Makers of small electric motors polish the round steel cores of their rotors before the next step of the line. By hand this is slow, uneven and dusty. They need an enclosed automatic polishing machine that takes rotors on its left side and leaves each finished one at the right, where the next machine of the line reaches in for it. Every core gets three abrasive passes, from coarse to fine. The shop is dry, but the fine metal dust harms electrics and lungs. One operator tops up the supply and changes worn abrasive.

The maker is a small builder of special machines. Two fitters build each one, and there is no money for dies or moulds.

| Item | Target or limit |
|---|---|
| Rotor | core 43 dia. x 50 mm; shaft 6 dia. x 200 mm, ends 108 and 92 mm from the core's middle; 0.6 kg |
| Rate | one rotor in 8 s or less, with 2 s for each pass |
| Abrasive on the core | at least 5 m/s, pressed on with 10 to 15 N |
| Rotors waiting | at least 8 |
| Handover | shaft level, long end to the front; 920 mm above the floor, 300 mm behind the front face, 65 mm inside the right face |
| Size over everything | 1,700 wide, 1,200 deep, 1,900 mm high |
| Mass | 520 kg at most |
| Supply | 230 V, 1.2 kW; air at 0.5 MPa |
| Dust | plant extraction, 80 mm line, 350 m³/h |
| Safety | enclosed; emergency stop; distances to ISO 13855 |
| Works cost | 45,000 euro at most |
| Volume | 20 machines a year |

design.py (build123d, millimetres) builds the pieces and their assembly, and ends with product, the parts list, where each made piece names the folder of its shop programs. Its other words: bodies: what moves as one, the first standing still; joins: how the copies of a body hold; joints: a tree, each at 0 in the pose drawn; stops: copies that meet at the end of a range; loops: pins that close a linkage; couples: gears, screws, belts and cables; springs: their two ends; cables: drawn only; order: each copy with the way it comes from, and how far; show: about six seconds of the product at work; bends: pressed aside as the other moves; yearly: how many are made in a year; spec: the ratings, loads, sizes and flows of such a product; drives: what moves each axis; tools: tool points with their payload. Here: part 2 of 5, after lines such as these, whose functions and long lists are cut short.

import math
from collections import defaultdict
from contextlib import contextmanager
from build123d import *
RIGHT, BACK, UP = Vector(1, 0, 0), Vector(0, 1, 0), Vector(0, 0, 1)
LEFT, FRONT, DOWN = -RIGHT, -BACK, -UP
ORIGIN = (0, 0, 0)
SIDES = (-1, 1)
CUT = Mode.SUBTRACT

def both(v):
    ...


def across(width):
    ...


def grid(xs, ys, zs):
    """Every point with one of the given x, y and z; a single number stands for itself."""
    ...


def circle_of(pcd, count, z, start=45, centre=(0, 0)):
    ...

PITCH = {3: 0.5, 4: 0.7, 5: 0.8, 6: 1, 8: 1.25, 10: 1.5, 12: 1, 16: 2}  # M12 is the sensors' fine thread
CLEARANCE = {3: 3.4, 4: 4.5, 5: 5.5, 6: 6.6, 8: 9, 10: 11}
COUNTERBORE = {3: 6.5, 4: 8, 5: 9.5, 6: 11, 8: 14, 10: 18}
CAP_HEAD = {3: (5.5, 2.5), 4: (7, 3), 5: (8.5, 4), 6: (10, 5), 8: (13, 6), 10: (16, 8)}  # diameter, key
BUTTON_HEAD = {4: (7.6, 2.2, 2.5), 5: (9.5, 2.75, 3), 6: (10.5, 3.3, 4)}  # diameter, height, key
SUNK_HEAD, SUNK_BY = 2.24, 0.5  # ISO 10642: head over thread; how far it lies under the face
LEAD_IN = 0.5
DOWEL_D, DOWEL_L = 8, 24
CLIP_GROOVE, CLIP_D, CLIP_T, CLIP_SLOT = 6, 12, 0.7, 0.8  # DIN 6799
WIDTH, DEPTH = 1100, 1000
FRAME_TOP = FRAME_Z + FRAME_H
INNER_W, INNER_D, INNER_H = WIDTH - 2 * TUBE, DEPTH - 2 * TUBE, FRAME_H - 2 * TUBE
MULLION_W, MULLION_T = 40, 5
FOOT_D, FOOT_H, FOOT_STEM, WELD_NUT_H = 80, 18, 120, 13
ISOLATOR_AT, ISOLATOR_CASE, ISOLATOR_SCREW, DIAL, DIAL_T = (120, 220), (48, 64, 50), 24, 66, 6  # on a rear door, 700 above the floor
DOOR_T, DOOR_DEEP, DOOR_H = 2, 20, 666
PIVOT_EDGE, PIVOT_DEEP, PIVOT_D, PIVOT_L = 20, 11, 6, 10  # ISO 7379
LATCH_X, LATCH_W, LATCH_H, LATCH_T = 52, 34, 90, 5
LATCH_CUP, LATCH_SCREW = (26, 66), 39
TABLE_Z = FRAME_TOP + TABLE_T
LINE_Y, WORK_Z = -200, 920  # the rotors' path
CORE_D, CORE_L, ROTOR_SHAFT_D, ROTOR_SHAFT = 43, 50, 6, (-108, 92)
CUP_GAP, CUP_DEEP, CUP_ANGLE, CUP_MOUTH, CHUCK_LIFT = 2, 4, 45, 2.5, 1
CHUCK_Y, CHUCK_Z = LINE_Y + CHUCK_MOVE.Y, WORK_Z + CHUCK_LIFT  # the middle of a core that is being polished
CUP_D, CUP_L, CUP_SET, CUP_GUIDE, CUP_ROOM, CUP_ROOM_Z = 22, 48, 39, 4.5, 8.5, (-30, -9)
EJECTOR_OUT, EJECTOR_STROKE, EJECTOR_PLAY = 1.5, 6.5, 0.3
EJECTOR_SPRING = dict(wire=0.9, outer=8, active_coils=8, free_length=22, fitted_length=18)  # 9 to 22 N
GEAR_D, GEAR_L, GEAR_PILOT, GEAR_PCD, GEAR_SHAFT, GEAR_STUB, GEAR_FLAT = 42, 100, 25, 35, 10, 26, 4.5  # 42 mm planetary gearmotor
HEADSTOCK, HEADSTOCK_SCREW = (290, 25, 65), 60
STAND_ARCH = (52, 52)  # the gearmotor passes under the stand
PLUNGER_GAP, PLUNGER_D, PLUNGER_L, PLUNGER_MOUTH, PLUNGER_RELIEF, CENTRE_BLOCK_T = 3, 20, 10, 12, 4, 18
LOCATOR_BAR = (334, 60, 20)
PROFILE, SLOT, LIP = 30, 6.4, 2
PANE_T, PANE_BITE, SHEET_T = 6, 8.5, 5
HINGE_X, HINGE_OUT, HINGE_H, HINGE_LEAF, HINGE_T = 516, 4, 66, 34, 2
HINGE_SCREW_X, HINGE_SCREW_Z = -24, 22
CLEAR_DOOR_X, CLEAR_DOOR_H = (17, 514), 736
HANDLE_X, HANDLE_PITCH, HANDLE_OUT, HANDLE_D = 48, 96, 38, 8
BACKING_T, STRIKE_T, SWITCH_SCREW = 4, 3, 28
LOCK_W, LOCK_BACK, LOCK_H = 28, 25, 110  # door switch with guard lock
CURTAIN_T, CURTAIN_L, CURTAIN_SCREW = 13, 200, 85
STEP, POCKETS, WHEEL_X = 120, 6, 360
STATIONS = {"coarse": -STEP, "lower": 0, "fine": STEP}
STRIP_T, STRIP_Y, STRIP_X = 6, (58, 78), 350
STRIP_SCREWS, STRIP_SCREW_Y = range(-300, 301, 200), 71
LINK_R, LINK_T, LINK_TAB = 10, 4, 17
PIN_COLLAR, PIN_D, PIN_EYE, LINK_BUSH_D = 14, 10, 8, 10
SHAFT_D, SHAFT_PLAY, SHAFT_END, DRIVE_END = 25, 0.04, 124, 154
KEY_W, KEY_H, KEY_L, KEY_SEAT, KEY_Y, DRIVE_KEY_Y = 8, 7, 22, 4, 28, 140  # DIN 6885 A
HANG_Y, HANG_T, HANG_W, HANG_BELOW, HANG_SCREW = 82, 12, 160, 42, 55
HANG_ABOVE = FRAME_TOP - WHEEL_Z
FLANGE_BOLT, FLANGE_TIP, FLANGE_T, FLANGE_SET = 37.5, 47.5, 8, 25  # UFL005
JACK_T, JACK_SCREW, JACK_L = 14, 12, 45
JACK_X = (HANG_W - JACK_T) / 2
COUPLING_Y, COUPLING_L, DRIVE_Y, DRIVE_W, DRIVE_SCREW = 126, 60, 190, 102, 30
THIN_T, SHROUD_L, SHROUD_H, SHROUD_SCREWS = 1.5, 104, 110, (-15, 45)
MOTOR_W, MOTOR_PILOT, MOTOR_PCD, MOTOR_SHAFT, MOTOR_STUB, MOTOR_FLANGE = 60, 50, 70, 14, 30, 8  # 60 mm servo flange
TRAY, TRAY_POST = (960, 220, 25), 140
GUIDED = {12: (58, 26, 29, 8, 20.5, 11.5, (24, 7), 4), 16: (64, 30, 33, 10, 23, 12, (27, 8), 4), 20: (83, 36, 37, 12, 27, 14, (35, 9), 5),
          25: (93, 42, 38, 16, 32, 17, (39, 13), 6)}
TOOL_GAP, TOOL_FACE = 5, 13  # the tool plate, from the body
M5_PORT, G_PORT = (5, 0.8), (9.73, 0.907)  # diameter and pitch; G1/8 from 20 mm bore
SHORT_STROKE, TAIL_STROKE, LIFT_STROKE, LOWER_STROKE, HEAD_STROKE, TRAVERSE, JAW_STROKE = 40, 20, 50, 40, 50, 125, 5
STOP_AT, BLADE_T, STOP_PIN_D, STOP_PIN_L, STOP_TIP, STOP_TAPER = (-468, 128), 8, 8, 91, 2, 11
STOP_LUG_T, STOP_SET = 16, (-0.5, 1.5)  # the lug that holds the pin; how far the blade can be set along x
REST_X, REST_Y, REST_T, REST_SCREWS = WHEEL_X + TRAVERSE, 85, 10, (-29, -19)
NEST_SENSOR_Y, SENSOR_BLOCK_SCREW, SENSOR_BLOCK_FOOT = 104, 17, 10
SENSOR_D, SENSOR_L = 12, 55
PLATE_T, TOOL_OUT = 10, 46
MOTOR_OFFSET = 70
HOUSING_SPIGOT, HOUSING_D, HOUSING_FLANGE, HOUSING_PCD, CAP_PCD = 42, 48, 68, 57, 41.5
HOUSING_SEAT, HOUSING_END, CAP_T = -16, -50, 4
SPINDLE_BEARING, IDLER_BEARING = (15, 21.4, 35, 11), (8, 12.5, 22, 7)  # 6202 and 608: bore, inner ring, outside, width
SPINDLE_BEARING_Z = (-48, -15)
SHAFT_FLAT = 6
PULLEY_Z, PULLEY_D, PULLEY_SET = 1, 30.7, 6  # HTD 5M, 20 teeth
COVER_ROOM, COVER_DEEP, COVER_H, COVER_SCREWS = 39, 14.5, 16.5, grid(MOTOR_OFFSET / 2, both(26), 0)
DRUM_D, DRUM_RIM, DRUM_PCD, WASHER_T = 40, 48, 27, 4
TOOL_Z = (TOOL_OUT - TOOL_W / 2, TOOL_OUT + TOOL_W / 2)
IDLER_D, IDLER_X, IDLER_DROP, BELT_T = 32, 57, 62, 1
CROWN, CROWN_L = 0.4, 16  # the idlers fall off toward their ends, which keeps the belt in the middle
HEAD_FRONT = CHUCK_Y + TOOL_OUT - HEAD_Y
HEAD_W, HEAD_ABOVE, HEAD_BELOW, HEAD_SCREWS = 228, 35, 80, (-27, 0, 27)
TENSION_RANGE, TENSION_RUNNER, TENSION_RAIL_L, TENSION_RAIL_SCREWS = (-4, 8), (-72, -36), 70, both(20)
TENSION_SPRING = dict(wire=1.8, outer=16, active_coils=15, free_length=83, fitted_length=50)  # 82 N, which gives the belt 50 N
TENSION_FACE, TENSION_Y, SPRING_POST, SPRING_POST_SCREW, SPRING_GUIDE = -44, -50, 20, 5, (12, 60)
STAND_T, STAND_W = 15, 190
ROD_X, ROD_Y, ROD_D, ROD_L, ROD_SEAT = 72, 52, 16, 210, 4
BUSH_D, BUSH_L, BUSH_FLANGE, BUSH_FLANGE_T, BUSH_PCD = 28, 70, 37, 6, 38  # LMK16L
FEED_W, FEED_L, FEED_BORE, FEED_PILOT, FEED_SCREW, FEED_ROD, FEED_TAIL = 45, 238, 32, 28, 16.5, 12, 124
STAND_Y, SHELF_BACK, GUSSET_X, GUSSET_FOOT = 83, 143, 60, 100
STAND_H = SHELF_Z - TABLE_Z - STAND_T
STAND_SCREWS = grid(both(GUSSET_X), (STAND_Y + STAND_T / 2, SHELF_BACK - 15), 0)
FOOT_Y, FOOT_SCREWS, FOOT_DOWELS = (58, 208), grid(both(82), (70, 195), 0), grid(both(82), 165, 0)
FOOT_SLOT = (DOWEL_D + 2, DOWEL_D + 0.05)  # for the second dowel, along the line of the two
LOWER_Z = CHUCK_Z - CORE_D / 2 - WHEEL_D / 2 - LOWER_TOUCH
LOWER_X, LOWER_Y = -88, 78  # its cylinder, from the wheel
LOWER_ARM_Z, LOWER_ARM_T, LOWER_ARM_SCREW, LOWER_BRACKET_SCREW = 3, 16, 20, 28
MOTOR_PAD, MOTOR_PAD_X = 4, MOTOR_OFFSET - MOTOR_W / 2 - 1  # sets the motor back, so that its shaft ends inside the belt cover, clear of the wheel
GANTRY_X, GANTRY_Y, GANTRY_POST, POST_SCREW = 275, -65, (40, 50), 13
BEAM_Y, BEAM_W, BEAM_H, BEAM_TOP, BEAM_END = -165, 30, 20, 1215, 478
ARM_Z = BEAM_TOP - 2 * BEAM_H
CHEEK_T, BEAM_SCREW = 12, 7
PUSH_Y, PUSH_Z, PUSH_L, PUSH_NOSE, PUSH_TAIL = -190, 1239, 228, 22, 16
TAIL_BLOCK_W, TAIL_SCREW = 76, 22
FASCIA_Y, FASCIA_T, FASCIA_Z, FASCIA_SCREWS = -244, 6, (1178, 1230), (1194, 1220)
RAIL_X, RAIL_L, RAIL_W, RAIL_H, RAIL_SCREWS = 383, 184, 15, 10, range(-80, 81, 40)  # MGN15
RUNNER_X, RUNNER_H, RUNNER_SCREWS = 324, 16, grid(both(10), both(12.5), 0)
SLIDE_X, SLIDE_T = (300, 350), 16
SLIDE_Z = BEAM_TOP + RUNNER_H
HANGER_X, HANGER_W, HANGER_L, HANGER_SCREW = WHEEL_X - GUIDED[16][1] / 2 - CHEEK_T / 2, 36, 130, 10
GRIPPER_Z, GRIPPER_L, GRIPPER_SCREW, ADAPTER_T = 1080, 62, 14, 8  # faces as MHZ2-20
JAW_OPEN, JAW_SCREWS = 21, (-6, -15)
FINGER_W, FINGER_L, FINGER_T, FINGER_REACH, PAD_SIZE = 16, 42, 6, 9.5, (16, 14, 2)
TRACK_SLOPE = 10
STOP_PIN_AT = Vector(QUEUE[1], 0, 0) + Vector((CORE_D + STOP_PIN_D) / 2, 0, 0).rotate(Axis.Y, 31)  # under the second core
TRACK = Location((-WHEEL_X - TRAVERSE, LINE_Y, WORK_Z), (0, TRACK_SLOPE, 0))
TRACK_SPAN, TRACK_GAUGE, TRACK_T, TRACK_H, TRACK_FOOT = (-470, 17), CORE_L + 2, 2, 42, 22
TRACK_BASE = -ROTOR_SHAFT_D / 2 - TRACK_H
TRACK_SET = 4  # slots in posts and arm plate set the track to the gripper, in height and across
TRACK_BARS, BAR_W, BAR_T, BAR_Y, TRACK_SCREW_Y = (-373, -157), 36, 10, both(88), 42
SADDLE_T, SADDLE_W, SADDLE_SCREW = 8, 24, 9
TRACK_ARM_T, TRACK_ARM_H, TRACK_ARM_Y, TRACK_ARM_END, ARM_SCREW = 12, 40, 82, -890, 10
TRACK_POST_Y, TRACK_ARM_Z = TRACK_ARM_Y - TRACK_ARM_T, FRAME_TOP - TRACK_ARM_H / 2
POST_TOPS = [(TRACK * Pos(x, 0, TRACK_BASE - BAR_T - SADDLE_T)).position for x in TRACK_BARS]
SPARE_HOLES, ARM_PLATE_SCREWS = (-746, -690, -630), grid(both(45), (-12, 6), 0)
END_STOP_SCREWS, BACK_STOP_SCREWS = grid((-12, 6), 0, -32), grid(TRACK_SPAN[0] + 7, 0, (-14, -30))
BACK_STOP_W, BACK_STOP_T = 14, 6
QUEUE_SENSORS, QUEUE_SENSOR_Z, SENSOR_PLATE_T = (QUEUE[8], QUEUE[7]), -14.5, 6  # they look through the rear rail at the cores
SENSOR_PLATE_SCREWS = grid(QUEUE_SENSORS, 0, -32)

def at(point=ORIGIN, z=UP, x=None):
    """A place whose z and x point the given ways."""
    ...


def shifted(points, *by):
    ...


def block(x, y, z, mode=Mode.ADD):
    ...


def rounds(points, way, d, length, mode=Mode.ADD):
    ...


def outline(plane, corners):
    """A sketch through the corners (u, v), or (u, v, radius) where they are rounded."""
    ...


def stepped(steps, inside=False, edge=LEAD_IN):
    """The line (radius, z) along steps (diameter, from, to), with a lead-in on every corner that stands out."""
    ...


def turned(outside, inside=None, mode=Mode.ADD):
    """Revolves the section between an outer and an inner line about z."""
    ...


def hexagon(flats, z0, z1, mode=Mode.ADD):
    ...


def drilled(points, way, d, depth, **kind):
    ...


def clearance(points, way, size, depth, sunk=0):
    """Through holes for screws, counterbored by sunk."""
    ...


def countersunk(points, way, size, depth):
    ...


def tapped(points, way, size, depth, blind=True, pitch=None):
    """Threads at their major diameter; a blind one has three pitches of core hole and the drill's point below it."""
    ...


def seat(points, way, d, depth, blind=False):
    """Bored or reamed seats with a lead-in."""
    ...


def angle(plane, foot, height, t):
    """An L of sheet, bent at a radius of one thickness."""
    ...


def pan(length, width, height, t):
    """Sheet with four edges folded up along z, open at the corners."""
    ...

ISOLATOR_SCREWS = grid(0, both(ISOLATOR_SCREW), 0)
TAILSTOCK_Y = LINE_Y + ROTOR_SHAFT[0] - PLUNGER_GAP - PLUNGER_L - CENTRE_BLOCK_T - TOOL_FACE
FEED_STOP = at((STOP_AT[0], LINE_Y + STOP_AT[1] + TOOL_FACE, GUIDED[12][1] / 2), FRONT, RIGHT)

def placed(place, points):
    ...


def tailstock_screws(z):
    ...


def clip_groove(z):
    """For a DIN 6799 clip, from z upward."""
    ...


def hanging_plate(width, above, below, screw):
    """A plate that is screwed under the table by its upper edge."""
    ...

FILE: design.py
def make_take_up_plate():
    with BuildPart() as plate:
        hanging_plate(HANG_W, HANG_ABOVE, HANG_BELOW, HANG_SCREW)
        with BuildSketch():
            SlotCenterToCenter(8, SHAFT_D + 5)
            with GridLocations(2 * FLANGE_BOLT, 0, 2, 1):
                SlotCenterToCenter(8, CLEARANCE[8])
        extrude(amount=HANG_T, both=True, mode=CUT)
        tapped(grid(JACK_X, both(JACK_SCREW), HANG_T / 2), DOWN, 5, HANG_T, blind=False)
        tapped([(0, -HANG_BELOW, 0)], BACK, 6, 13)
    return plate.part


def make_jack_block():
    with BuildPart() as jack:
        block(across(JACK_T), both(JACK_SCREW + 7), (0, JACK_T))
        clearance(grid(0, both(JACK_SCREW), JACK_T), DOWN, 5, JACK_T)
        tapped([(JACK_T / 2, 0, 6)], LEFT, 6, JACK_T, blind=False)
    return jack.part


def make_drive_bracket():
    with BuildPart() as plate:
        hanging_plate(DRIVE_W, HANG_ABOVE, HANG_BELOW, DRIVE_SCREW)
        for side in SIDES:
            tapped(grid(side * DRIVE_W / 2, SHROUD_SCREWS, 0), LEFT * side, 4, 9)
        seat([(0, 0, -HANG_T / 2)], UP, MOTOR_PILOT, HANG_T)
        tapped(circle_of(MOTOR_PCD, 4, -HANG_T / 2), UP, 5, HANG_T, blind=False)
    return plate.part


SHROUD_W, SHROUD_BELOW = DRIVE_W + 2 * THIN_T, HANG_BELOW + 2
SHROUD_FOOT, SHROUD_HOLES = SHROUD_W / 2 - 1, shifted(grid(across(SHROUD_L - HANG_T), 0, SHROUD_SCREWS), 0, 0, SHROUD_BELOW)


def make_coupling_guard():
    """One of two halves. The table closes the top, the bearing plate and the drive bracket the ends."""
    with BuildPart() as guard:
        extrude(angle(Plane.YZ, SHROUD_FOOT, SHROUD_H, THIN_T), SHROUD_L / 2, both=True)
        rounds(SHROUD_HOLES, BACK, CLEARANCE[4], THIN_T, CUT)
    return guard.part


def make_wear_strip():
    with BuildPart() as strip:
        block(both(STRIP_X), STRIP_Y, (0, STRIP_T))
        countersunk(grid(STRIP_SCREWS, STRIP_SCREW_Y, STRIP_T), DOWN, 4, STRIP_T)
    return strip.part


TRAY_SCREWS = grid(both(WHEEL_X), both(HANG_Y + HANG_T / 2), 0)


def make_dust_tray():
    with BuildPart() as tray:
        pan(*TRAY, THIN_T)
        rounds(TRAY_SCREWS, UP, 7, THIN_T, CUT)
    return tray.part


STOP_PIN_SEAT = (FEED_STOP.inverse() * Pos(0, 0, -TABLE_Z) * TRACK * Pos(STOP_PIN_AT)).position
STOP_LUG_X = (round(STOP_PIN_SEAT.X - 6), round(STOP_PIN_SEAT.X + 8))


def make_stop_blade():
    """Its slots set the pin against the second core. The lug stands back beside the cylinder's plate."""
    x, y = STOP_PIN_SEAT.X, STOP_PIN_SEAT.Y
    (left, right), top = STOP_LUG_X, round(y + 7)
    with BuildPart() as blade:
        extrude(outline(Plane.XY.offset(BLADE_T), [(left, -12, 3), (29, -12), (29, 12), (right, 12, 5.5), (right, top, 3), (left, top, 3)]), STOP_LUG_T, dir=DOWN)
        block(both(right), both(top), (-STOP_LUG_T, 0), CUT)
        with BuildSketch(), Locations(*shifted(plate_holes(12, 0), -sum(STOP_SET) / 2, 0)):
            SlotCenterToCenter(STOP_SET[1] - STOP_SET[0], CLEARANCE[4])
        extrude(amount=BLADE_T, mode=CUT)
        seat([(x, y, BLADE_T)], DOWN, STOP_PIN_D - 0.02, STOP_LUG_T)
    return blade.part


def stop_pin_line(stock=0):
    shank = STOP_PIN_D + stock
    return stepped([(shank, -STOP_LUG_T, STOP_PIN_L)], edge=LEAD_IN + stock / 2)[:2] + [(shank / 2, STOP_PIN_L - STOP_TAPER), ((STOP_TIP + stock) / 2, STOP_PIN_L)]


def make_stop_pin():
    """Enters the gap under the first two cores, wedges the queue back, and holds it at the middle of the second core as the first is lifted out."""
    with BuildPart() as pin:
        turned(stop_pin_line())
    return pin.part


def make_delivery_rest():
    """The finished rotor waits on a pair of these for the next machine of the line."""
    top, apex, w, heel = WORK_Z - TABLE_Z + 4, WORK_Z - TABLE_Z - ROTOR_SHAFT_D / 2 * math.sqrt(2), 11, REST_SCREWS[0] - 6
    with BuildPart() as rest:
        corners = [(heel, 0), (w, 0), (w, top), (top - apex, top), (0, apex, 2.2), (apex - top, top), (-w, top), (-w, REST_T, 3.5), (heel, REST_T)]
        extrude(outline(Plane.XZ, corners), REST_T / 2, both=True)
        clearance(grid(REST_SCREWS, 0, REST_T), DOWN, 4, REST_T)
    return rest.part


def make_sensor_block():
    foot, high, w = SENSOR_BLOCK_FOOT, WORK_Z - TABLE_Z, SENSOR_BLOCK_SCREW + 6
    with BuildPart() as holder:
        extrude(outline(Plane.XZ, [(-w, 0), (w, 0), (w, foot), (9.5, foot, 3.5), (9.5, high + 10, 4), (-9.5, high + 10, 4), (-9.5, foot, 3.5), (-w, foot)]), CHEEK_T, dir=BACK)
        tapped([(0, 0, high)], BACK, SENSOR_D, CHEEK_T, blind=False)
        clearance(grid(both(SENSOR_BLOCK_SCREW), CHEEK_T / 2, foot), DOWN, 4, foot)
    return holder.part


# ================================================================ work holding; z of a turned piece points at the rotor
def make_locator_bar():
    """Raises the three tailstock cylinders to the height of the work. Their screws pass through it into the table."""
    length, wide, high = LOCATOR_BAR
    with BuildPart() as bar:
        block(across(length), (1 - wide, 1), (0, high))
        clearance(shifted(tailstock_screws(high), 0, -TAILSTOCK_Y), DOWN, 6, high)
    return bar.part


PLUNGER_SHANK = 2 * IDLER_BEARING[3]


def make_centre_block():
    """Holds the plunger's two bearings on the cylinder's plate."""
    with BuildPart() as holder:
        with BuildSketch():
            RectangleRounded(GUIDED[25][0], GUIDED[25][1] - 2, 4)
        extrude(amount=-CENTRE_BLOCK_T)
        drilled([ORIGIN], DOWN, 18, CENTRE_BLOCK_T)
        seat([ORIGIN], DOWN, IDLER_BORE, PLUNGER_SHANK, blind=True)
        clearance(plate_holes(25, 0), DOWN, 6, CENTRE_BLOCK_T)
    return holder.part


def plunger_line(stock=0):
    return stepped([(IDLER_BEARING[0] + 0.005 + stock, -PLUNGER_SHANK, 0), (12, 0, 1), (PLUNGER_D, 1, PLUNGER_L)], edge=0.3)  # k5


PLUNGER_CONE = [(PLUNGER_RELIEF / 2, PLUNGER_L - (PLUNGER_MOUTH - PLUNGER_RELIEF) / 2), (PLUNGER_MOUTH / 2, PLUNGER_L)]
PLUNGER_FLOOR = PLUNGER_L - PLUNGER_MOUTH / 2


def make_plunger():
    """A live centre, whose hollow cone takes the chamfer of the rotor's shaft."""
    with BuildPart() as plunger:
        turned(plunger_line(), [(0, -PLUNGER_SHANK), (0, PLUNGER_FLOOR), (PLUNGER_RELIEF / 2, PLUNGER_FLOOR), *PLUNGER_CONE])
    return plunger.part


def make_headstock():
    length, thick, high = HEADSTOCK
    with BuildPart() as bar:
        block(across(length), across(thick), (0, high))
        for x in STATIONS.values():
            face = at((x, thick / 2, CHUCK_Z - TABLE_Z), FRONT)
            seat([face.position], FRONT, GEAR_PILOT, thick)
            clearance(placed(face, circle_of(GEAR_PCD, 4, 0)), FRONT, 4, thick)
        clearance(grid(both(HEADSTOCK_SCREW), 0, high), DOWN, 8, high)
    return bar.part


def cup_cone():
    """The driving cone, which grips the edge of the shaft's chamfer, and the wider mouth before it."""
    grip, slope = LEAD_IN - CUP_DEEP, math.tan(math.radians(CUP_ANGLE / 2))
    throat = ROTOR_SHAFT_D / 2 - (CUP_MOUTH + grip) * slope
    return [(CUP_GUIDE / 2, grip - (ROTOR_SHAFT_D - CUP_GUIDE) / 2 / slope), (throat, -CUP_MOUTH), (throat + CUP_MOUTH, 0)]


DRIVE_CUP = stepped([(CUP_D, -CUP_L, 0)])
CUP_SEAT = stepped([(GEAR_SHAFT, -CUP_L, CUP_ROOM_Z[0])], inside=True)[:2] + [(d / 2, CUP_ROOM_Z[0]) for d in (GEAR_SHAFT, CUP_ROOM)]


def make_drive_cup():
    """Its shoulder bears on the end of the gearmotor's shaft."""
    with BuildPart() as cup:
        turned(DRIVE_CUP, [*CUP_SEAT, *[(d / 2, CUP_ROOM_Z[1]) for d in (CUP_ROOM, CUP_GUIDE)], *cup_cone()])
        tapped([(0, CUP_D / 2, -CUP_SET)], FRONT, 5, (CUP_D - GEAR_SHAFT) / 2 + 1, blind=False)
    return cup.part


EJECTOR_SEAT = CUP_ROOM_Z[0] + EJECTOR_SPRING["fitted_length"]
EJECTOR = stepped([(6, CUP_ROOM_Z[0] + EJECTOR_STROKE, EJECTOR_SEAT), (CUP_ROOM - EJECTOR_PLAY, EJECTOR_SEAT, CUP_ROOM_Z[1]), (CUP_GUIDE - EJECTOR_PLAY, CUP_ROOM_Z[1], EJECTOR_OUT)], edge=0.6)


def make_ejector():
    """Pushes the rotor out of the drive cup and back into its nests as the tailstock lets go."""
    with BuildPart() as pin:
        turned(EJECTOR)
    return pin.part


def coil_spring(wire, outer, fitted_length, **_):
    return ring(outer - 2 * wire, outer, fitted_length)


def make_ejector_spring():
    return coil_spring(**EJECTOR_SPRING)


# ================================================================ spindle unit
BEARING_SHOULDER = SPINDLE_BEARING_Z[1] + SPINDLE_BEARING[3]
HOUSING = (stepped([(HOUSING_D, HOUSING_END, HOUSING_SEAT), (HOUSING_FLANGE, HOUSING_SEAT, -PLATE_T), (HOUSING_SPIGOT - 0.04, -PLATE_T, 0)]),
           stepped([(SPINDLE_BEARING[2], HOUSING_END, BEARING_SHOULDER), (29, BEARING_SHOULDER, BEARING_SHOULDER + 1), (15, BEARING_SHOULDER + 1, 0)], inside=True))
CAP_SPIGOT, CAP_RECESS = 1.8, (29, 1.4)  # the recess clears the inner ring
SPINDLE_CAP = [(HOUSING_D / 2, -CAP_T)] + stepped([(HOUSING_D, -CAP_T, 0), (SPINDLE_BEARING[2] - 0.1, 0, CAP_SPIGOT)])[2:]
JOURNAL = SPINDLE_BEARING[0] + 0.01
DRUM_BACK = TOOL_Z[0] - 2
DRUM = ([(DRUM_RIM / 2, DRUM_BACK)] + stepped([(DRUM_RIM, DRUM_BACK, TOOL_Z[0]), (DRUM_D, *TOOL_Z)])[2:],
        [(MOTOR_SHAFT / 2, DRUM_BACK)] + stepped([(MOTOR_SHAFT, DRUM_BACK, TOOL_Z[1])], inside=True)[2:])
IDLER_SEATS = (TOOL_Z[0] + IDLER_BEARING[3], TOOL_Z[1] - IDLER_BEARING[3])
IDLER_BORE = IDLER_BEARING[2] - 0.01  # M7: the outer rings turn
IDLER_END = [(IDLER_D / 2 - CROWN - LEAD_IN, 0), (IDLER_D / 2 - CROWN, LEAD_IN), (IDLER_D / 2, CROWN_L)]
IDLER = ([(r, TOOL_Z[0] + z) for r, z in IDLER_END] + [(r, TOOL_Z[1] - z) for r, z in IDLER_END[::-1]],
         stepped([(IDLER_BORE, TOOL_Z[0], IDLER_SEATS[0]), (18, *IDLER_SEATS), (IDLER_BORE, IDLER_SEATS[1], TOOL_Z[1])], inside=True))
AXLE_D, TENSION_ROOT = 18, -PLATE_T - RUNNER_H
IDLER_GROOVE = TOOL_Z[1] + 0.1


def make_spindle_housing():
    """Its front lip runs close to the spindle, as a labyrinth."""
    with BuildPart() as housing:
        turned(*HOUSING)
        clearance(circle_of(HOUSING_PCD, 4, -PLATE_T), DOWN, 4, -PLATE_T - HOUSING_SEAT)
        tapped(circle_of(CAP_PCD, 3, HOUSING_END, 0), UP, 3, 8)
    return housing.part


def make_spindle_cap():
    with BuildPart() as cap:
        turned(SPINDLE_CAP)
        rounds([(0, 0, CAP_SPIGOT)], DOWN, *CAP_RECESS, CUT)
        clearance(circle_of(CAP_PCD, 3, -CAP_T, 0), UP, 3, CAP_T)
    return cap.part


def spindle_line(stock=0):
    rear, front = SPINDLE_BEARING_Z
    collar = rear + SPINDLE_BEARING[3]
    return stepped([(JOURNAL + stock, rear, collar), (19, collar, front), (JOURNAL + stock, front, BEARING_SHOULDER), (MOTOR_SHAFT - 0.04, BEARING_SHOULDER, TOOL_Z[1] - 1)], edge=0.7)


def make_spindle():
    with BuildPart() as spindle:
        turned(spindle_line())
        block(both(MOTOR_SHAFT), (SHAFT_FLAT, MOTOR_SHAFT), (PULLEY_Z, TOOL_Z[1]), CUT)
    return spindle.part


def make_drum():
    with BuildPart() as drum:
        turned(*DRUM)
        tapped([(0, DRUM_D / 2, TOOL_OUT)], FRONT, 5, (DRUM_D - MOTOR_SHAFT) / 2 + 1, blind=False)
        tapped(circle_of(DRUM_PCD, 2, TOOL_Z[1], 0), DOWN, 4, 11)
    return drum.part


def make_drum_flange():
    with BuildPart() as flange:
        rounds([ORIGIN], UP, DRUM_RIM, WASHER_T)
        rounds(circle_of(DRUM_PCD, 2, 0, 0), UP, CLEARANCE[4], WASHER_T, CUT)
    return flange.part


def make_idler_roller():
    with BuildPart() as roller:
        turned(*IDLER)
    return roller.part


def axle_line(root):
    return stepped([(AXLE_D, root, TOOL_Z[0] - 2), (12, TOOL_Z[0] - 2, TOOL_Z[0]), (IDLER_BEARING[0] - 0.01, TOOL_Z[0], TOOL_Z[1] + 3.5)])


def make_idler_axle(root=0):
    with BuildPart() as axle:
        turned(axle_line(root))
        clip_groove(IDLER_GROOVE)
        tapped([(0, 0, root)], UP, 6, 12)
    return axle.part


def make_tension_axle():
    return make_idler_axle(TENSION_ROOT)


def spindle_seats(pad=0):
    """Seats and threads from behind. The motor's has play: it slides on its screws to tension the toothed belt."""
    tapped(COVER_SCREWS, DOWN, 4, PLATE_T, blind=False)
    for x, pilot, pcd, size, thick in ((0, HOUSING_SPIGOT, HOUSING_PCD, 4, PLATE_T), (MOTOR_OFFSET, MOTOR_PILOT + 0.6, MOTOR_PCD, 5, PLATE_T + pad)):
        seat([(x, 0, -thick)], UP, pilot, thick)
        tapped(circle_of(pcd, 4, -thick, centre=(x, 0)), UP, size, thick, blind=False)


def make_head_plate():
    w, low = HEAD_W / 2, -HEAD_BELOW
    half = [(25, low + 16, 12), (40, low, 8), (IDLER_X + 22, low, 8), (w, low + 16, 8), (w, HEAD_ABOVE, 4)]
    with BuildPart() as plate:
        extrude(outline(Plane.XY, half + [(-x, *rest) for x, *rest in half[::-1]]), PLATE_T, dir=DOWN)
        spindle_seats()
        with BuildSketch(), Locations((sum(TENSION_RANGE) / 2 - IDLER_X, -IDLER_DROP)):
            SlotOverall(AXLE_D + TENSION_RANGE[1] - TENSION_RANGE[0], AXLE_D + 1)  # its ends stop the tensioner
        extrude(amount=-PLATE_T, mode=CUT)
        tapped(grid(HEAD_SCREWS, HEAD_ABOVE, -PLATE_T / 2), FRONT, 4, 9)
        clearance([(IDLER_X, -IDLER_DROP, -PLATE_T)], UP, 6, PLATE_T)
        clearance(SPRING_POST_SCREWS, DOWN, 4, PLATE_T)
        tapped(placed(TENSION_RAIL, grid(TENSION_RAIL_SCREWS, 0, 0)), UP, 3, PLATE_T, blind=False)
    return plate.part


def make_belt_cover():
    r, ear, x = COVER_ROOM / 2 + 3.5, COVER_SCREWS[1][1] + 6, MOTOR_OFFSET
    half = [(-r, r, r - 1), (x / 2 - 16, r, 10), (x / 2 - 5, ear, 6), (x / 2 + 5, ear, 6), (x / 2 + 16, r, 10), (x + r, r, r - 1)]
    with BuildPart() as cover:
        extrude(outline(Plane.XY, [(u, -v, radius) for u, v, radius in half] + half[::-1]), COVER_H, dir=UP)
        with BuildSketch(), Locations((x / 2, 0)):
            SlotCenterToCenter(x, COVER_ROOM)
        extrude(amount=COVER_DEEP, mode=CUT)
        drilled(grid((0, x), 0, 0), UP, MOTOR_SHAFT + 3, COVER_H)
        clearance(shifted(COVER_SCREWS, 0, 0, COVER_H), DOWN, 4, COVER_H, sunk=4.5)
    return cover.part


TENSION_RAIL = at((TENSION_RUNNER[0] + sum(TENSION_RANGE) / 2, TENSION_RUNNER[1], -PLATE_T), DOWN, RIGHT)
TENSION_SCREWS = shifted(RUNNER_SCREWS, *TENSION_RUNNER, TENSION_ROOT - SLIDE_T)
SPRING_SEAT = Vector(TENSION_FACE + TENSION_SPRING["fitted_length"], TENSION_Y, TENSION_ROOT - SLIDE_T / 2)
SPRING_POST_SCREWS = shifted(grid(both(SPRING_POST_SCREW), 0, 0), SPRING_SEAT.X + SPRING_POST / 2, TENSION_Y)


def make_tension_slide():
    """On the runner; it carries the left idler's axle, and the spring bears on its edge."""
    left, low, top = TENSION_RUNNER[0] - 17, -IDLER_DROP - 11, TENSION_RUNNER[1] + 19
    with BuildPart() as slide:
        extrude(outline(Plane.XY.offset(TENSION_ROOT), [(left, low, 3), (TENSION_FACE, low, 3), (TENSION_FACE, top, 3), (left, top, 3)]), SLIDE_T, dir=DOWN)
        clearance(TENSION_SCREWS, UP, 3, SLIDE_T, sunk=3.5)
        clearance([(-IDLER_X, -IDLER_DROP, TENSION_ROOT - SLIDE_T)], UP, 6, SLIDE_T)
    return slide.part


def make_spring_post():
    x, y, z = SPRING_SEAT
    with BuildPart() as post:
        block((x, x + SPRING_POST), [y + v for v in across(SPRING_POST)], (z - 12, -PLATE_T))
        seat([SPRING_SEAT], RIGHT, SPRING_GUIDE[0] - 0.02, SPRING_POST)
        tapped(shifted(SPRING_POST_SCREWS, 0, 0, -PLATE_T), DOWN, 4, 12)
    return post.part


def make_tension_spring():
    return coil_spring(**TENSION_SPRING)


# ================================================================ upper heads
RODS = grid(both(ROD_X), both(ROD_Y), 0)
FEED_SCREWS = grid(both(FEED_SCREW), both(FEED_SCREW), 0)


def make_carriage():
    with BuildPart() as carriage:
        w, front, back = ROD_X + 16, HEAD_FRONT - 3, ROD_Y + 14
        extrude(outline(Plane.XY, [(-w, front, 4), (w, front, 4), (w, back, 4), (-w, back, 4)]), STAND_T, dir=UP)
        seat(shifted(RODS, 0, 0, STAND_T), DOWN, ROD_D, ROD_SEAT, blind=True)
        clearance(RODS + [ORIGIN], UP, 6, STAND_T, sunk=6)
        clearance(grid(HEAD_SCREWS, HEAD_FRONT + PLATE_T / 2, STAND_T), DOWN, 4, STAND_T, sunk=6)
    return carriage.part


def make_shelf():
    w, front = STAND_W / 2, -ROD_Y - 23
    with BuildPart() as shelf:
        extrude(outline(Plane.XY, [(-w, front, 4), (w, front, 4), (w, SHELF_BACK, 4), (-w, SHELF_BACK, 4)]), STAND_T, dir=UP)
        seat(RODS, UP, BUSH_D, STAND_T)
        seat([ORIGIN], UP, FEED_PILOT, STAND_T)
        tapped([p for rod in RODS for p in circle_of(BUSH_PCD, 4, 0, centre=rod)], UP, 4, STAND_T, blind=False)
        clearance(FEED_SCREWS, UP, 6, STAND_T, sunk=7)
        clearance(shifted(STAND_SCREWS, 0, 0, STAND_T), DOWN, 8, STAND_T, sunk=9)
    return shelf.part


def make_stand():
    wide, high = STAND_ARCH
    half = [(wide / 2, high, 12), (wide / 2, 0), (STAND_W / 2, 0), (STAND_W / 2, STAND_H)]
    with BuildPart() as stand:
        extrude(outline(Plane.XZ, half + [(-x, *rest) for x, *rest in half[::-1]]), STAND_T / 2, both=True)
        tapped(grid(both(GUSSET_X), 0, 0), UP, 8, 17)
        tapped(grid(both(GUSSET_X), 0, STAND_H), DOWN, 8, 17)
        clearance(grid(both(GUSSET_X), -STAND_T / 2, STAND_H / 2), BACK, 8, STAND_T, sunk=9)
    return stand.part


def make_gusset():
    top = SHELF_BACK - STAND_Y - STAND_T
    screw = STAND_SCREWS[1][1] - STAND_Y - STAND_T
    with BuildPart() as gusset:
        extrude(outline(Plane.YZ, [(0, 0), (GUSSET_FOOT, 0), (GUSSET_FOOT, 20), (top, STAND_H), (0, STAND_H)]), STAND_T / 2, both=True)
        tapped([(0, screw, 0)], UP, 8, 17)
        tapped([(0, screw, STAND_H)], DOWN, 8, 17)
        tapped([(0, 0, STAND_H / 2)], BACK, 8, 17)
    return gusset.part


def make_stand_foot():
    """One dowel places it by a round hole, the other squares it by a slot."""
    with BuildPart() as foot:
        with BuildSketch(), Locations((0, sum(FOOT_Y) / 2)):
            RectangleRounded(STAND_W, FOOT_Y[1] - FOOT_Y[0], 4)
        extrude(amount=STAND_T)
        clearance(STAND_SCREWS, UP, 8, STAND_T, sunk=9)
        clearance(FOOT_SCREWS, UP, 8, STAND_T)
        seat(FOOT_DOWELS[:1], UP, DOWEL_D + 0.03, STAND_T)
        with BuildSketch(), Locations(FOOT_DOWELS[1]):
            SlotOverall(*FOOT_SLOT)
        extrude(amount=STAND_T, mode=CUT)
    return foot.part


# ================================================================ lower head; on its plate x points down and y to the right
LOWER_ARM_SCREWS = grid(-LOWER_ARM_Z - LOWER_ARM_T / 2, [LOWER_X + v for v in both(LOWER_ARM_SCREW)], 0)


def make_lower_plate():
    wing, low, w = LOWER_X - 35, MOTOR_OFFSET + 31, 36
    with BuildPart() as plate:
        extrude(outline(Plane.XY, [(-34, wing, 4), (5, wing, 4), (25, -w, 10), (low, -w, 4), (low, w, 4), (-34, w, 4)]), PLATE_T + MOTOR_PAD, dir=DOWN)
        block((-low, MOTOR_PAD_X), both(wing), (-PLATE_T - MOTOR_PAD, -PLATE_T), CUT)
        spindle_seats(MOTOR_PAD)
        clearance(shifted(LOWER_ARM_SCREWS, 0, 0, -PLATE_T), UP, 5, PLATE_T)
    return plate.part


def make_lower_arm():
    front = LOWER_Y - TOOL_OUT - PLATE_T
    with BuildPart() as arm:
        block(across(GUIDED[20][0]), (-16, front), (0, LOWER_ARM_T))
        clearance(plate_holes(20, LOWER_ARM_T), DOWN, 5, LOWER_ARM_T, sunk=7)
        tapped(grid(both(LOWER_ARM_SCREW), front, LOWER_ARM_T / 2), FRONT, 5, 13)
    return arm.part


LOWER_CYLINDER_Z = LOWER_Z + LOWER_ARM_Z - TOOL_FACE


def make_lower_bracket():
    with BuildPart() as plate:
        hanging_plate(GUIDED[20][0], FRAME_TOP - LOWER_CYLINDER_Z, GUIDED[20][2] + LOWER_STROKE + 3, LOWER_BRACKET_SCREW)
        tapped([(x, z, HANG_T / 2) for x, _, z in body_holes(20, LOWER_STROKE)], DOWN, 5, HANG_T, blind=False)
    return plate.part

# ================================================================ gantry; cheeks and tail block count y and z from the middle of the beam's top
def make_gantry_post():
    high = ARM_Z - TABLE_Z
    with BuildPart() as post:
        block(across(GANTRY_POST[0]), across(GANTRY_POST[1]), (0, high))
        tapped(grid(0, both(POST_SCREW), 0), UP, 8, 18)
        tapped(grid(0, both(POST_SCREW), high), DOWN, 8, 18)
    return post.part


def make_gantry_arm():
    reach = BEAM_Y - GANTRY_Y
    with BuildPart() as arm:
        block(across(GANTRY_POST[0]), (reach - BEAM_W / 2, GANTRY_POST[1] / 2), (0, BEAM_H))
        clearance(grid(0, both(POST_SCREW), BEAM_H), DOWN, 8, BEAM_H, sunk=9)
        clearance(shifted(grid(0, both(BEAM_SCREW), BEAM_H), 0, reach), DOWN, 5, BEAM_H)
    return arm.part


def make_beam():
    with BuildPart() as beam:
        block(both(BEAM_END), across(BEAM_W), (-BEAM_H, 0))
        clearance(grid(both(GANTRY_X), both(BEAM_SCREW), 0), DOWN, 5, BEAM_H)
        tapped(grid(both(TAIL_SCREW), 0, 0), DOWN, 5, 13)
        for side in SIDES:
            tapped(shifted(grid(RAIL_SCREWS, 0, 0), side * RAIL_X, 0), DOWN, 3, 9)
            tapped(grid(side * BEAM_END, both(BEAM_SCREW), -BEAM_H / 2), LEFT * side, 5, 10)
    return beam.part


PUSH_AT = (PUSH_Y - BEAM_Y, PUSH_Z - BEAM_TOP)


def cheek(corners):
    """A plate across the beam, whose front edge carries the fascia."""
    extrude(outline(Plane.YZ, corners), CHEEK_T / 2, both=True)
    tapped([(0, FASCIA_Y - BEAM_Y, z - BEAM_TOP) for z in FASCIA_SCREWS], BACK, 4, 12)


def make_nose_cheek():
    front, low, top, w = FASCIA_Y - BEAM_Y, FASCIA_Z[0] - BEAM_TOP, PUSH_AT[1] + 20, BEAM_W / 2
    with BuildPart() as plate:
        cheek([(front, low), (-w - 5, low), (-w - 5, 0, 4.5), (w, 0), (w, top, 4), (PUSH_AT[0] - 22, top, 4), (front, FASCIA_Z[1] - BEAM_TOP)])
        rounds([(CHEEK_T / 2, *PUSH_AT)], LEFT, PUSH_NOSE + 0.8, CHEEK_T, CUT)  # the cylinder lines up with its slide before its nut is drawn tight
        tapped(grid(0, both(BEAM_SCREW), 0), UP, 5, 12)
    return plate.part


def make_end_cheek():
    front, low, top, w = FASCIA_Y - BEAM_Y, -28, PUSH_AT[1] + 11, BEAM_W / 2
    with BuildPart() as plate:
        cheek([(front, low), (w, low, 4), (w, top, 4), (PUSH_AT[0] - 14, top, 4), (front, FASCIA_Z[1] - BEAM_TOP)])
        clearance(grid(CHEEK_T / 2, both(BEAM_SCREW), -BEAM_H / 2), LEFT, 5, CHEEK_T)
        tapped([(CHEEK_T / 2, *PUSH_AT)], LEFT, 8, CHEEK_T, blind=False, pitch=1)
    return plate.part


FASCIA_PITCH = BEAM_END + CHEEK_T / 2 - GANTRY_X


def make_fascia():
    with BuildPart() as plate:
        block(across(FASCIA_PITCH + CHEEK_T), (-FASCIA_T, 0), [z - BEAM_TOP for z in FASCIA_Z])
        clearance(grid(across(FASCIA_PITCH), -FASCIA_T, [z - BEAM_TOP for z in FASCIA_SCREWS]), BACK, 4, FASCIA_T)
    return plate.part


def make_tail_block():
    front, top = PUSH_AT[0] - 14, PUSH_AT[1] + 14
    with BuildPart() as holder:
        block(across(TAIL_BLOCK_W), (front, BEAM_W / 2), (0, top))
        drilled([(TAIL_BLOCK_W / 2, *PUSH_AT)], LEFT, PUSH_TAIL + 1.5, TAIL_BLOCK_W)
        clearance(grid(both(TAIL_SCREW), 0, top), DOWN, 5, top, sunk=8)
    return holder.part


def make_right_slide(hand=1):
    """The origin lies on the runner's top."""
    inner, outer = (hand * (x - RUNNER_X) for x in SLIDE_X)
    with BuildPart() as slide:
        block((inner, outer), (LINE_Y - BEAM_Y - HANGER_W / 2, 18), (0, SLIDE_T))
        clearance(shifted(RUNNER_SCREWS, 0, 0, SLIDE_T), DOWN, 3, SLIDE_T, sunk=3.5)
        clearance(shifted(grid(0, both(HANGER_SCREW), SLIDE_T), hand * (HANGER_X - RUNNER_X), LINE_Y - BEAM_Y), DOWN, 5, SLIDE_T, sunk=6)
        tapped([(inner, PUSH_AT[0], PUSH_Z - SLIDE_Z)], RIGHT * hand, 8, 16)
    return slide.part


def make_left_slide():
    return make_right_slide(hand=-1)


LIFT_Z = GRIPPER_Z + ADAPTER_T + TOOL_FACE


def make_hanger():
    with BuildPart() as hanger:
        block(across(CHEEK_T), across(HANGER_W), (-HANGER_L, 0))
        tapped(grid(0, both(HANGER_SCREW), 0), DOWN, 5, 13)
        tapped([(CHEEK_T / 2, x, LIFT_Z - SLIDE_Z - z) for x, _, z in body_holes(16, LIFT_STROKE)], LEFT, 4, CHEEK_T, blind=False)
    return hanger.part


def make_gripper_adapter():
    with BuildPart() as adapter:
        with BuildSketch():
            RectangleRounded(GUIDED[16][0], GUIDED[16][1] - 2, 2)
        extrude(amount=ADAPTER_T)
        clearance(plate_holes(16, 0), UP, 4, ADAPTER_T)
        clearance(grid(both(GRIPPER_SCREW), 0, 0), UP, 4, ADAPTER_T, sunk=4.5)
    return adapter.part


def make_finger():
    """The origin lies on the jaw's outer face, at the gripper's guide."""
    back = FINGER_REACH + 5
    with BuildPart() as finger:
        extrude(outline(Plane.YZ, [(0, -1), (0, -22), (FINGER_REACH, -22, 4.5), (FINGER_REACH, -FINGER_L), (back, -FINGER_L), (back, -1)]), FINGER_W / 2, both=True)
        clearance(grid(0, back, JAW_SCREWS), FRONT, 4, back, sunk=back - FINGER_T)
    return finger.part


# ================================================================ feed track
def make_arm_plate():
    """Lies on the frame; x runs along the frame's side, z away from it."""
    with BuildPart() as plate:
        block(both(TRACK_ARM_Y + TRACK_ARM_T / 2), across(TRACK_ARM_H), (0, TRACK_ARM_T))
        with BuildSketch(), Locations(*ARM_PLATE_SCREWS):
            SlotCenterToCenter(TRACK_SET, CLEARANCE[5])
        extrude(amount=TRACK_ARM_T, mode=CUT)
        clearance(grid(both(TRACK_ARM_Y), both(ARM_SCREW + 2), 0), UP, 5, TRACK_ARM_T, sunk=6)
    return plate.part


ARM_ROOT = -WIDTH / 2 - TRACK_ARM_T


TRACK_POST_SCREWS = grid([top.X - ARM_ROOT for top in POST_TOPS], -TRACK_ARM_T / 2, both(ARM_SCREW))


def make_track_arm():
    face = -TRACK_ARM_T / 2
    with BuildPart() as arm:
        block((TRACK_ARM_END - ARM_ROOT, 0), across(TRACK_ARM_T), across(TRACK_ARM_H))
        tapped(grid(0, 0, both(ARM_SCREW + 2)), LEFT, 5, 17)
        tapped(TRACK_POST_SCREWS + grid([x - ARM_ROOT for x in SPARE_HOLES], face, 0), BACK, 5, TRACK_ARM_T, blind=False)
    return arm.part


def make_tall_post(top=POST_TOPS[0]):
    high, w = top.Z - TRACK_ARM_Z, BAR_W / 2
    rise, slope = w * math.tan(math.radians(TRACK_SLOPE)), Location((0, 0, high), (0, TRACK_SLOPE, 0))
    with BuildPart() as post:
        extrude(outline(Plane.XZ, [(-w, -TRACK_ARM_H / 2), (w, -TRACK_ARM_H / 2), (w, high - rise), (-w, high + rise)]), TRACK_ARM_T / 2, both=True)
        with BuildSketch(Plane.XZ), GridLocations(0, 2 * ARM_SCREW, 1, 2):
            SlotCenterToCenter(TRACK_SET, CLEARANCE[5], rotation=90)
        extrude(amount=TRACK_ARM_T, both=True, mode=CUT)
        tapped(placed(slope, grid(both(SADDLE_SCREW), 0, 0)), DOWN.rotate(Axis.Y, TRACK_SLOPE), 5, 14)
    return post.part


def make_short_post():
    return make_tall_post(POST_TOPS[1])


def make_saddle():
    w, ear = BAR_W / 2, -BAR_W / 2 - 5
    with BuildPart() as saddle:
        extrude(outline(Plane.XZ, [(ear - 12, -SADDLE_T), (w, -SADDLE_T), (w, 0), (ear, 0, 4.5), (ear, 17, 3), (ear - 12, 17, 3)]), SADDLE_W / 2, both=True)
        drilled([(ear - 6, -SADDLE_W / 2, 10)], BACK, 5, SADDLE_W)
        clearance(grid(both(SADDLE_SCREW), across(TRACK_ARM_T), 0), DOWN, 5, SADDLE_T)
    return saddle.part


def make_cross_bar():
    with BuildPart() as bar:
        block(across(BAR_W), BAR_Y, (-BAR_T, 0))
        clearance(grid(both(SADDLE_SCREW), both(TRACK_POST_Y), 0), DOWN, 5, BAR_T, sunk=5)
        tapped(grid(0, both(TRACK_SCREW_Y), 0), DOWN, 4, BAR_T, blind=False)
    return bar.part


def track_angle():
    """Rotors that touch cannot roll. On the polished, PTFE-coated edge they slide: friction 0.1, against a fall of 0.18. The origin lies at the heel."""
    with BuildPart() as rail:
        extrude(angle(Plane.YZ.offset(TRACK_SPAN[0]), TRACK_FOOT, TRACK_H, TRACK_T), TRACK_SPAN[1] - TRACK_SPAN[0], dir=RIGHT)
        rounds(grid(TRACK_BARS, TRACK_SCREW_Y - TRACK_GAUGE / 2, 0), UP, CLEARANCE[4], TRACK_T, CUT)
        rounds(shifted(END_STOP_SCREWS + BACK_STOP_SCREWS, 0, 0, -TRACK_BASE), BACK, CLEARANCE[4], TRACK_T, CUT)
    return rail.part


RAIL_WINDOWS = ([(STOP_PIN_AT.X, STOP_PIN_AT.Z, STOP_PIN_D + 4)] + [(x, QUEUE_SENSOR_Z, SENSOR_D + 1.5) for x in QUEUE_SENSORS]
                + [(x, z, CLEARANCE[4]) for x, _, z in SENSOR_PLATE_SCREWS])  # x, z, diameter


def make_rear_track_rail():
    with BuildPart() as rail:
        add(track_angle())
        for x, z, d in RAIL_WINDOWS:
            rounds([(x, 0, z - TRACK_BASE)], BACK, d, TRACK_T, CUT)
    return rail.part


def make_front_track_rail():
    with BuildPart() as rail:
        add(track_angle())
        mirror(about=Plane.XZ, mode=Mode.REPLACE)
    return rail.part


def make_end_stop():
    """Spaces the rails, and stops the first core at the pick place."""
    face = CORE_D / 2
    with BuildPart() as stop:
        extrude(outline(Plane.XZ, [(-20, -40), (face + 7, -40, 10), (face + 7, 6), (face, 6), (face, -24, 10), (-20, -24)]), TRACK_GAUGE / 2, both=True)
        for side in SIDES:
            tapped(shifted(END_STOP_SCREWS, 0, side * TRACK_GAUGE / 2), FRONT * side, 4, 11)
    return stop.part


def make_track_spacer():
    with BuildPart() as spacer:
        block(across(BACK_STOP_W), across(TRACK_GAUGE), (-37, -7))
        for side in SIDES:
            tapped([(0, side * TRACK_GAUGE / 2, z) for _, _, z in BACK_STOP_SCREWS], FRONT * side, 4, 11)
    return spacer.part


def make_back_stop():
    w = BACK_STOP_W / 2
    with BuildPart() as lug:
        extrude(outline(Plane.XZ, [(-w, -39, 1), (w, -39, 1), (w, 8, 5), (-w, 8, 5)]), BACK_STOP_T / 2, both=True)
        clearance([(0, -BACK_STOP_T / 2, z) for _, _, z in BACK_STOP_SCREWS], BACK, 4, BACK_STOP_T)
    return lug.part


def make_sensor_plate():
    (first, last), low, top = QUEUE_SENSORS, -38, -5
    with BuildPart() as plate:
        extrude(outline(Plane.XZ, [(first - 12, low, 3), (last + 12, low, 3), (last + 12, top, 3), (first - 12, top, 3)]), SENSOR_PLATE_T, dir=BACK)
        tapped(SENSOR_PLATE_SCREWS, BACK, 4, SENSOR_PLATE_T, blind=False)
        tapped(grid(QUEUE_SENSORS, 0, QUEUE_SENSOR_Z), BACK, SENSOR_D, SENSOR_PLATE_T, blind=False)
    return plate.part


# ================================================================ bought: fasteners and bearings
def thread(male, d, start, way, length, pitch=None):
    return {"male": male, "d": d, "pitch": pitch or PITCH[d], "from": Vector(start), "to": Vector(start) + way * length}


def sockets(points, way, d, length):
    return [thread(False, d, p, way, length) for p in points]


def port_size(bore):
    return G_PORT if bore >= 20 else M5_PORT


def air_ports(points, way, bore):
    d, pitch = port_size(bore)
    return [thread(False, d, p, way, PORT_DEEP, pitch) for p in points]


def make_cap_screw(size, length):
    head, key = CAP_HEAD[size]
    with BuildPart() as screw:
        turned([(0.4 * size, -length), (size / 2, 0.1 * size - length), (size / 2, 0), (head / 2, 0), (head / 2, 0.9 * size), (head / 2 - 0.1 * size, size)])
        hexagon(key, 0.45 * size, size, CUT)
    return screw.part


def make_button_screw(size, length):
    head, high, key = BUTTON_HEAD[size]
    with BuildPart() as screw:
        turned([(0.4 * size, -length), (size / 2, 0.1 * size - length), (size / 2, 0), (head / 2, 0), (head / 2, 0.2 * high), (0.42 * head, 0.55 * high), (0.25 * head, high)])
        hexagon(key, 0.4 * high, high, CUT)
    return screw.part


def make_countersunk_screw(size, length):
    head = SUNK_HEAD * size
    with BuildPart() as screw:
        turned([(0.4 * size, -length), (size / 2, 0.1 * size - length), (size / 2, (size - head) / 2), (head / 2, 0)])
        hexagon(round(1.25 * size) / 2, -0.4 * size, 0, CUT)
    return screw.part


def make_set_screw(size, length):
    with BuildPart() as screw:
        turned([(0.4 * size, -length), (size / 2, 0.1 * size - length), (size / 2, 0)])
        hexagon(size / 2, -size / 2, 0, CUT)
    return screw.part


def make_nut(size, flats, high):
    with BuildPart() as nut:
        hexagon(flats, 0, high)
        rounds([ORIGIN], UP, size, high, CUT)
    return nut.part


def ring(bore, outside, high):
    with BuildPart() as piece:
        rounds([ORIGIN], UP, outside, high)
        rounds([ORIGIN], UP, bore, high, CUT)
    return piece.part


def lathed(outside, inside=None, edge=LEAD_IN):
    with BuildPart() as piece:
        turned(stepped(outside, edge=edge), inside and stepped(inside, inside=True, edge=0))
    return piece.part


def make_e_clip():
    with BuildPart() as clip:
        add(ring(CLIP_GROOVE, CLIP_D, CLIP_T))
        block((0, CLIP_D), across(5.3), (0, CLIP_T), CUT)
    return clip.part


def make_dowel(d=DOWEL_D, length=DOWEL_L):
    return lathed([(d, 0, length)], edge=d / 10)


def make_link_bush():
    return ring(PIN_EYE, LINK_BUSH_D + 0.04, LINK_T)


def make_key():
    with BuildPart() as key:
        with BuildSketch(Plane.YZ):
            SlotOverall(KEY_L - 0.2, KEY_W - 0.02, rotation=90)
        extrude(amount=KEY_H)
    return key.part


SLOT_NUT_L = 10


def make_slot_nut():
    """The origin lies on the profile's face."""
    with BuildPart() as nut:
        block(across(SLOT_NUT_L), across(14), (-5.4, -LIP))
        block(across(SLOT_NUT_L), across(SLOT - 0.3), (-LIP, -0.4))
        rounds([ORIGIN], DOWN, 4, 6, CUT)
    return nut.part


def make_pivot_screw():
    with BuildPart() as screw:
        turned(stepped([(5, -9.5, 0), (PIVOT_D, 0, PIVOT_L), (10, PIVOT_L, PIVOT_L + 4.5)], edge=0.3))
        hexagon(3, PIVOT_L + 2, PIVOT_L + 4.5, CUT)
    return screw.part


def make_door_washer():
    return ring(PIVOT_D + 0.3, 15, (INNER_H - DOOR_H) / 2)


def make_spindle_bearing_inner(size=SPINDLE_BEARING):
    return ring(size[0], size[1], size[3])


def make_spindle_bearing_outer(size=SPINDLE_BEARING):
    return ring(size[1] + 0.04, size[2], size[3])


def make_idler_bearing_inner():
    return make_spindle_bearing_inner(IDLER_BEARING)


def make_idler_bearing_outer():
    return make_spindle_bearing_outer(IDLER_BEARING)


def make_flange_housing():
    with BuildPart() as housing:
        extrude(outline(Plane.XY, [(57.5, 0, 10), (0, 33.2, 28), (-57.5, 0, 10), (0, -33.2, 28)]), FLANGE_T, dir=UP)
        turned(stepped([(54, 0, 18)], edge=2))
        turned(stepped([(34.06, 0, 5.97), (40.06, 5.97, 12.03), (34.06, 12.03, 18)], edge=0), mode=CUT)
        rounds(grid(both(FLANGE_BOLT), 0, 0), UP, CLEARANCE[8], FLANGE_T, CUT)
    return housing.part


def make_flange_insert():
    with BuildPart() as insert:
        add(lathed([(34, 2, 6), (40, 6, 12), (34, 12, 30)], [(SHAFT_D, 2, 30)]))
        rounds([(0, 0, FLANGE_SET)], BACK, 6, 20, CUT)
    return insert.part


def make_tray_post():
    with BuildPart() as post:
        hexagon(10, -TRAY_POST, 0)
        rounds([ORIGIN], UP, 6, 10)
        rounds([(0, 0, -TRAY_POST)], UP, 6, 14, CUT)
    return post.part


# ================================================================ bought: cabinet and guard fittings
def make_levelling_foot():
    with BuildPart() as foot:
        turned([(FOOT_D / 2, 0, 2), (FOOT_D / 2, FOOT_H - 2, 4), (13, FOOT_H + 1), (8, FOOT_H + 1), (8, FOOT_STEM)])
        hexagon(19, FOOT_H, FOOT_H + 7)
    return foot.part


def make_latch_cup():
    with BuildPart() as cup:
        with BuildSketch(Plane.XZ):
            RectangleRounded(LATCH_W, LATCH_H, 3)
        extrude(amount=LATCH_T)
        chamfer(cup.faces().sort_by(Axis.Y)[0].edges(), 1)
        with BuildSketch(Plane.XZ):
            RectangleRounded(*LATCH_CUP, 2)
        extrude(amount=-19)
        block(both(11), (-LATCH_T, 12), both(30), CUT)
        rounds([ORIGIN], BACK, 10.06, 20, CUT)
        rounds(grid(0, 0, both(LATCH_SCREW)), FRONT, 4, 4.6, CUT)
    return cup.part


CAM_Y, CAM_T = DOOR_DEEP + MULLION_T + 0.6, 3


def make_latch_knob():
    with BuildPart() as knob:
        rounds([(0, 7, 0)], BACK, 20, 5)
        block(both(3), (-3, 7), both(9))
        block(both(0.8), (-3, 5), both(4), CUT)
        rounds([(0, 12, 0)], BACK, 10, 8)
        rounds([(0, CAM_Y, 0)], FRONT, 16, CAM_Y - 19.05)
        block(both(4), (CAM_Y, CAM_Y + CAM_T - 0.2), both(2.8))
        rounds([(0, CAM_Y + CAM_T, 0)], FRONT, 4, 10, CUT)
    return knob.part


def make_latch_cam():
    with BuildPart() as cam:
        extrude(outline(Plane.XZ, [(10, -10, 9), (10, 10, 9), (-44, 10, 5), (-44, -10, 5)]), CAM_T, dir=BACK)
        block(both(4.03), (0, CAM_T), both(2.83), CUT)
    return cam.part


KNUCKLE = 16


def make_post_leaf():
    """Its lugs stop the door at 90 degrees."""
    r = HINGE_OUT
    with BuildPart() as leaf:
        block((r - HINGE_T, r), (r + 0.5, r + 24), across(HINGE_H))
        for z in (-HINGE_H / 2, KNUCKLE + 0.05):
            high = HINGE_H / 2 - KNUCKLE - 0.05
            rounds([(0, 0, z)], UP, 2 * r - 0.2, high)
            block((r - HINGE_T, r), (0, r + 1), (z, z + high))
            block(both(r - HINGE_T), (-2 * r, 0), (z, z + high))
        rounds([(0, 0, -HINGE_H / 2)], UP, 3.94, HINGE_H)
        rounds(grid(0, r + PROFILE / 2, both(HINGE_SCREW_Z)), RIGHT, CLEARANCE[4], r, CUT)
    return leaf.part


def make_door_leaf():
    r = HINGE_OUT
    with BuildPart() as leaf:
        block((-HINGE_LEAF, -r - 0.5), (r - HINGE_T, r), across(HINGE_H))
        block((-r - 1, -1.5), (r - HINGE_T, r), both(KNUCKLE))
        rounds([(0, 0, -KNUCKLE)], UP, 2 * r - 0.2, 2 * KNUCKLE)
        rounds([(0, 0, -KNUCKLE)], UP, 4, 2 * KNUCKLE, CUT)
        rounds(grid(HINGE_SCREW_X, 0, both(HINGE_SCREW_Z)), BACK, CLEARANCE[4], r, CUT)
    return leaf.part


def make_bow_handle():
    low, top = across(HANDLE_PITCH)
    with BuildPart() as handle:
        with BuildLine():
            FilletPolyline((0, 0, low), (0, -HANDLE_OUT, low), (0, -HANDLE_OUT, top), (0, 0, top), radius=10)
        with BuildSketch(Plane.XZ), Locations((0, low)):
            Circle(HANDLE_D / 2)
        sweep()
        rounds(grid(0, 0, (low, top)), FRONT, 4, 11, CUT)
    return handle.part


def make_switch_strike():
    with BuildPart() as strike:
        block((CLEAR_DOOR_X[0] + 3, HANDLE_X + 7), (0, STRIKE_T), across(HANDLE_PITCH + 14))
        rounds(grid(HANDLE_X, 0, across(HANDLE_PITCH)), BACK, CLEARANCE[4], STRIKE_T, CUT)
    return strike.part


def make_door_switch():
    with BuildPart() as switch:
        block((0, LOCK_W), (SHEET_T + STRIKE_T - PROFILE / 2, LOCK_BACK), across(LOCK_H))
        rounds(grid(0, 0, both(SWITCH_SCREW)), RIGHT, CLEARANCE[4], LOCK_W, CUT)
        rounds(grid(5, 0, both(SWITCH_SCREW)), RIGHT, COUNTERBORE[4], LOCK_W, CUT)
    return switch.part


def make_light_curtain():
    """Sender or receiver. It lies on z = 0, along x, and looks along y."""
    with BuildPart() as stick:
        block(across(CURTAIN_L), across(PROFILE), (0, CURTAIN_T))
        block(across(CURTAIN_L - 8), (PROFILE / 2 - 1, PROFILE / 2), (3, CURTAIN_T - 3), CUT)
        rounds(grid(both(CURTAIN_SCREW), 0, 0), UP, CLEARANCE[4], CURTAIN_T, CUT)
        rounds(grid(both(CURTAIN_SCREW), 0, CURTAIN_T / 2), UP, COUNTERBORE[4], CURTAIN_T, CUT)
    return stick.part


def make_isolator():
    wide, high, deep = ISOLATOR_CASE
    with BuildPart() as case:
        block(across(wide), across(high), (0, deep))
        rounds([ORIGIN], UP, 8.1, 20, CUT)
        rounds(ISOLATOR_SCREWS, UP, 4, 10, CUT)
    return case.part


def make_isolator_dial():
    with BuildPart() as dial:
        with BuildSketch():
            RectangleRounded(DIAL, DIAL, 5)
        extrude(amount=-DIAL_T)
        turned(stepped([(8.06, -DIAL_T, -3), (14.06, -3, 0)], edge=0), mode=CUT)
        rounds(ISOLATOR_SCREWS, DOWN, CLEARANCE[4], DIAL_T, CUT)
    return dial.part


def make_isolator_handle():
    with BuildPart() as handle:
        turned(stepped([(36, -DIAL_T - 5, -DIAL_T - 0.05), (8, -DIAL_T - 0.05, -2.95), (14, -2.95, -0.2), (8, -0.2, 20)], edge=0))
        block(both(5), both(17), (-DIAL_T - 22, -DIAL_T - 5))
        rounds([(-5, 0, -DIAL_T - 14)], RIGHT, 8, 10, CUT)  # for a padlock
    return handle.part
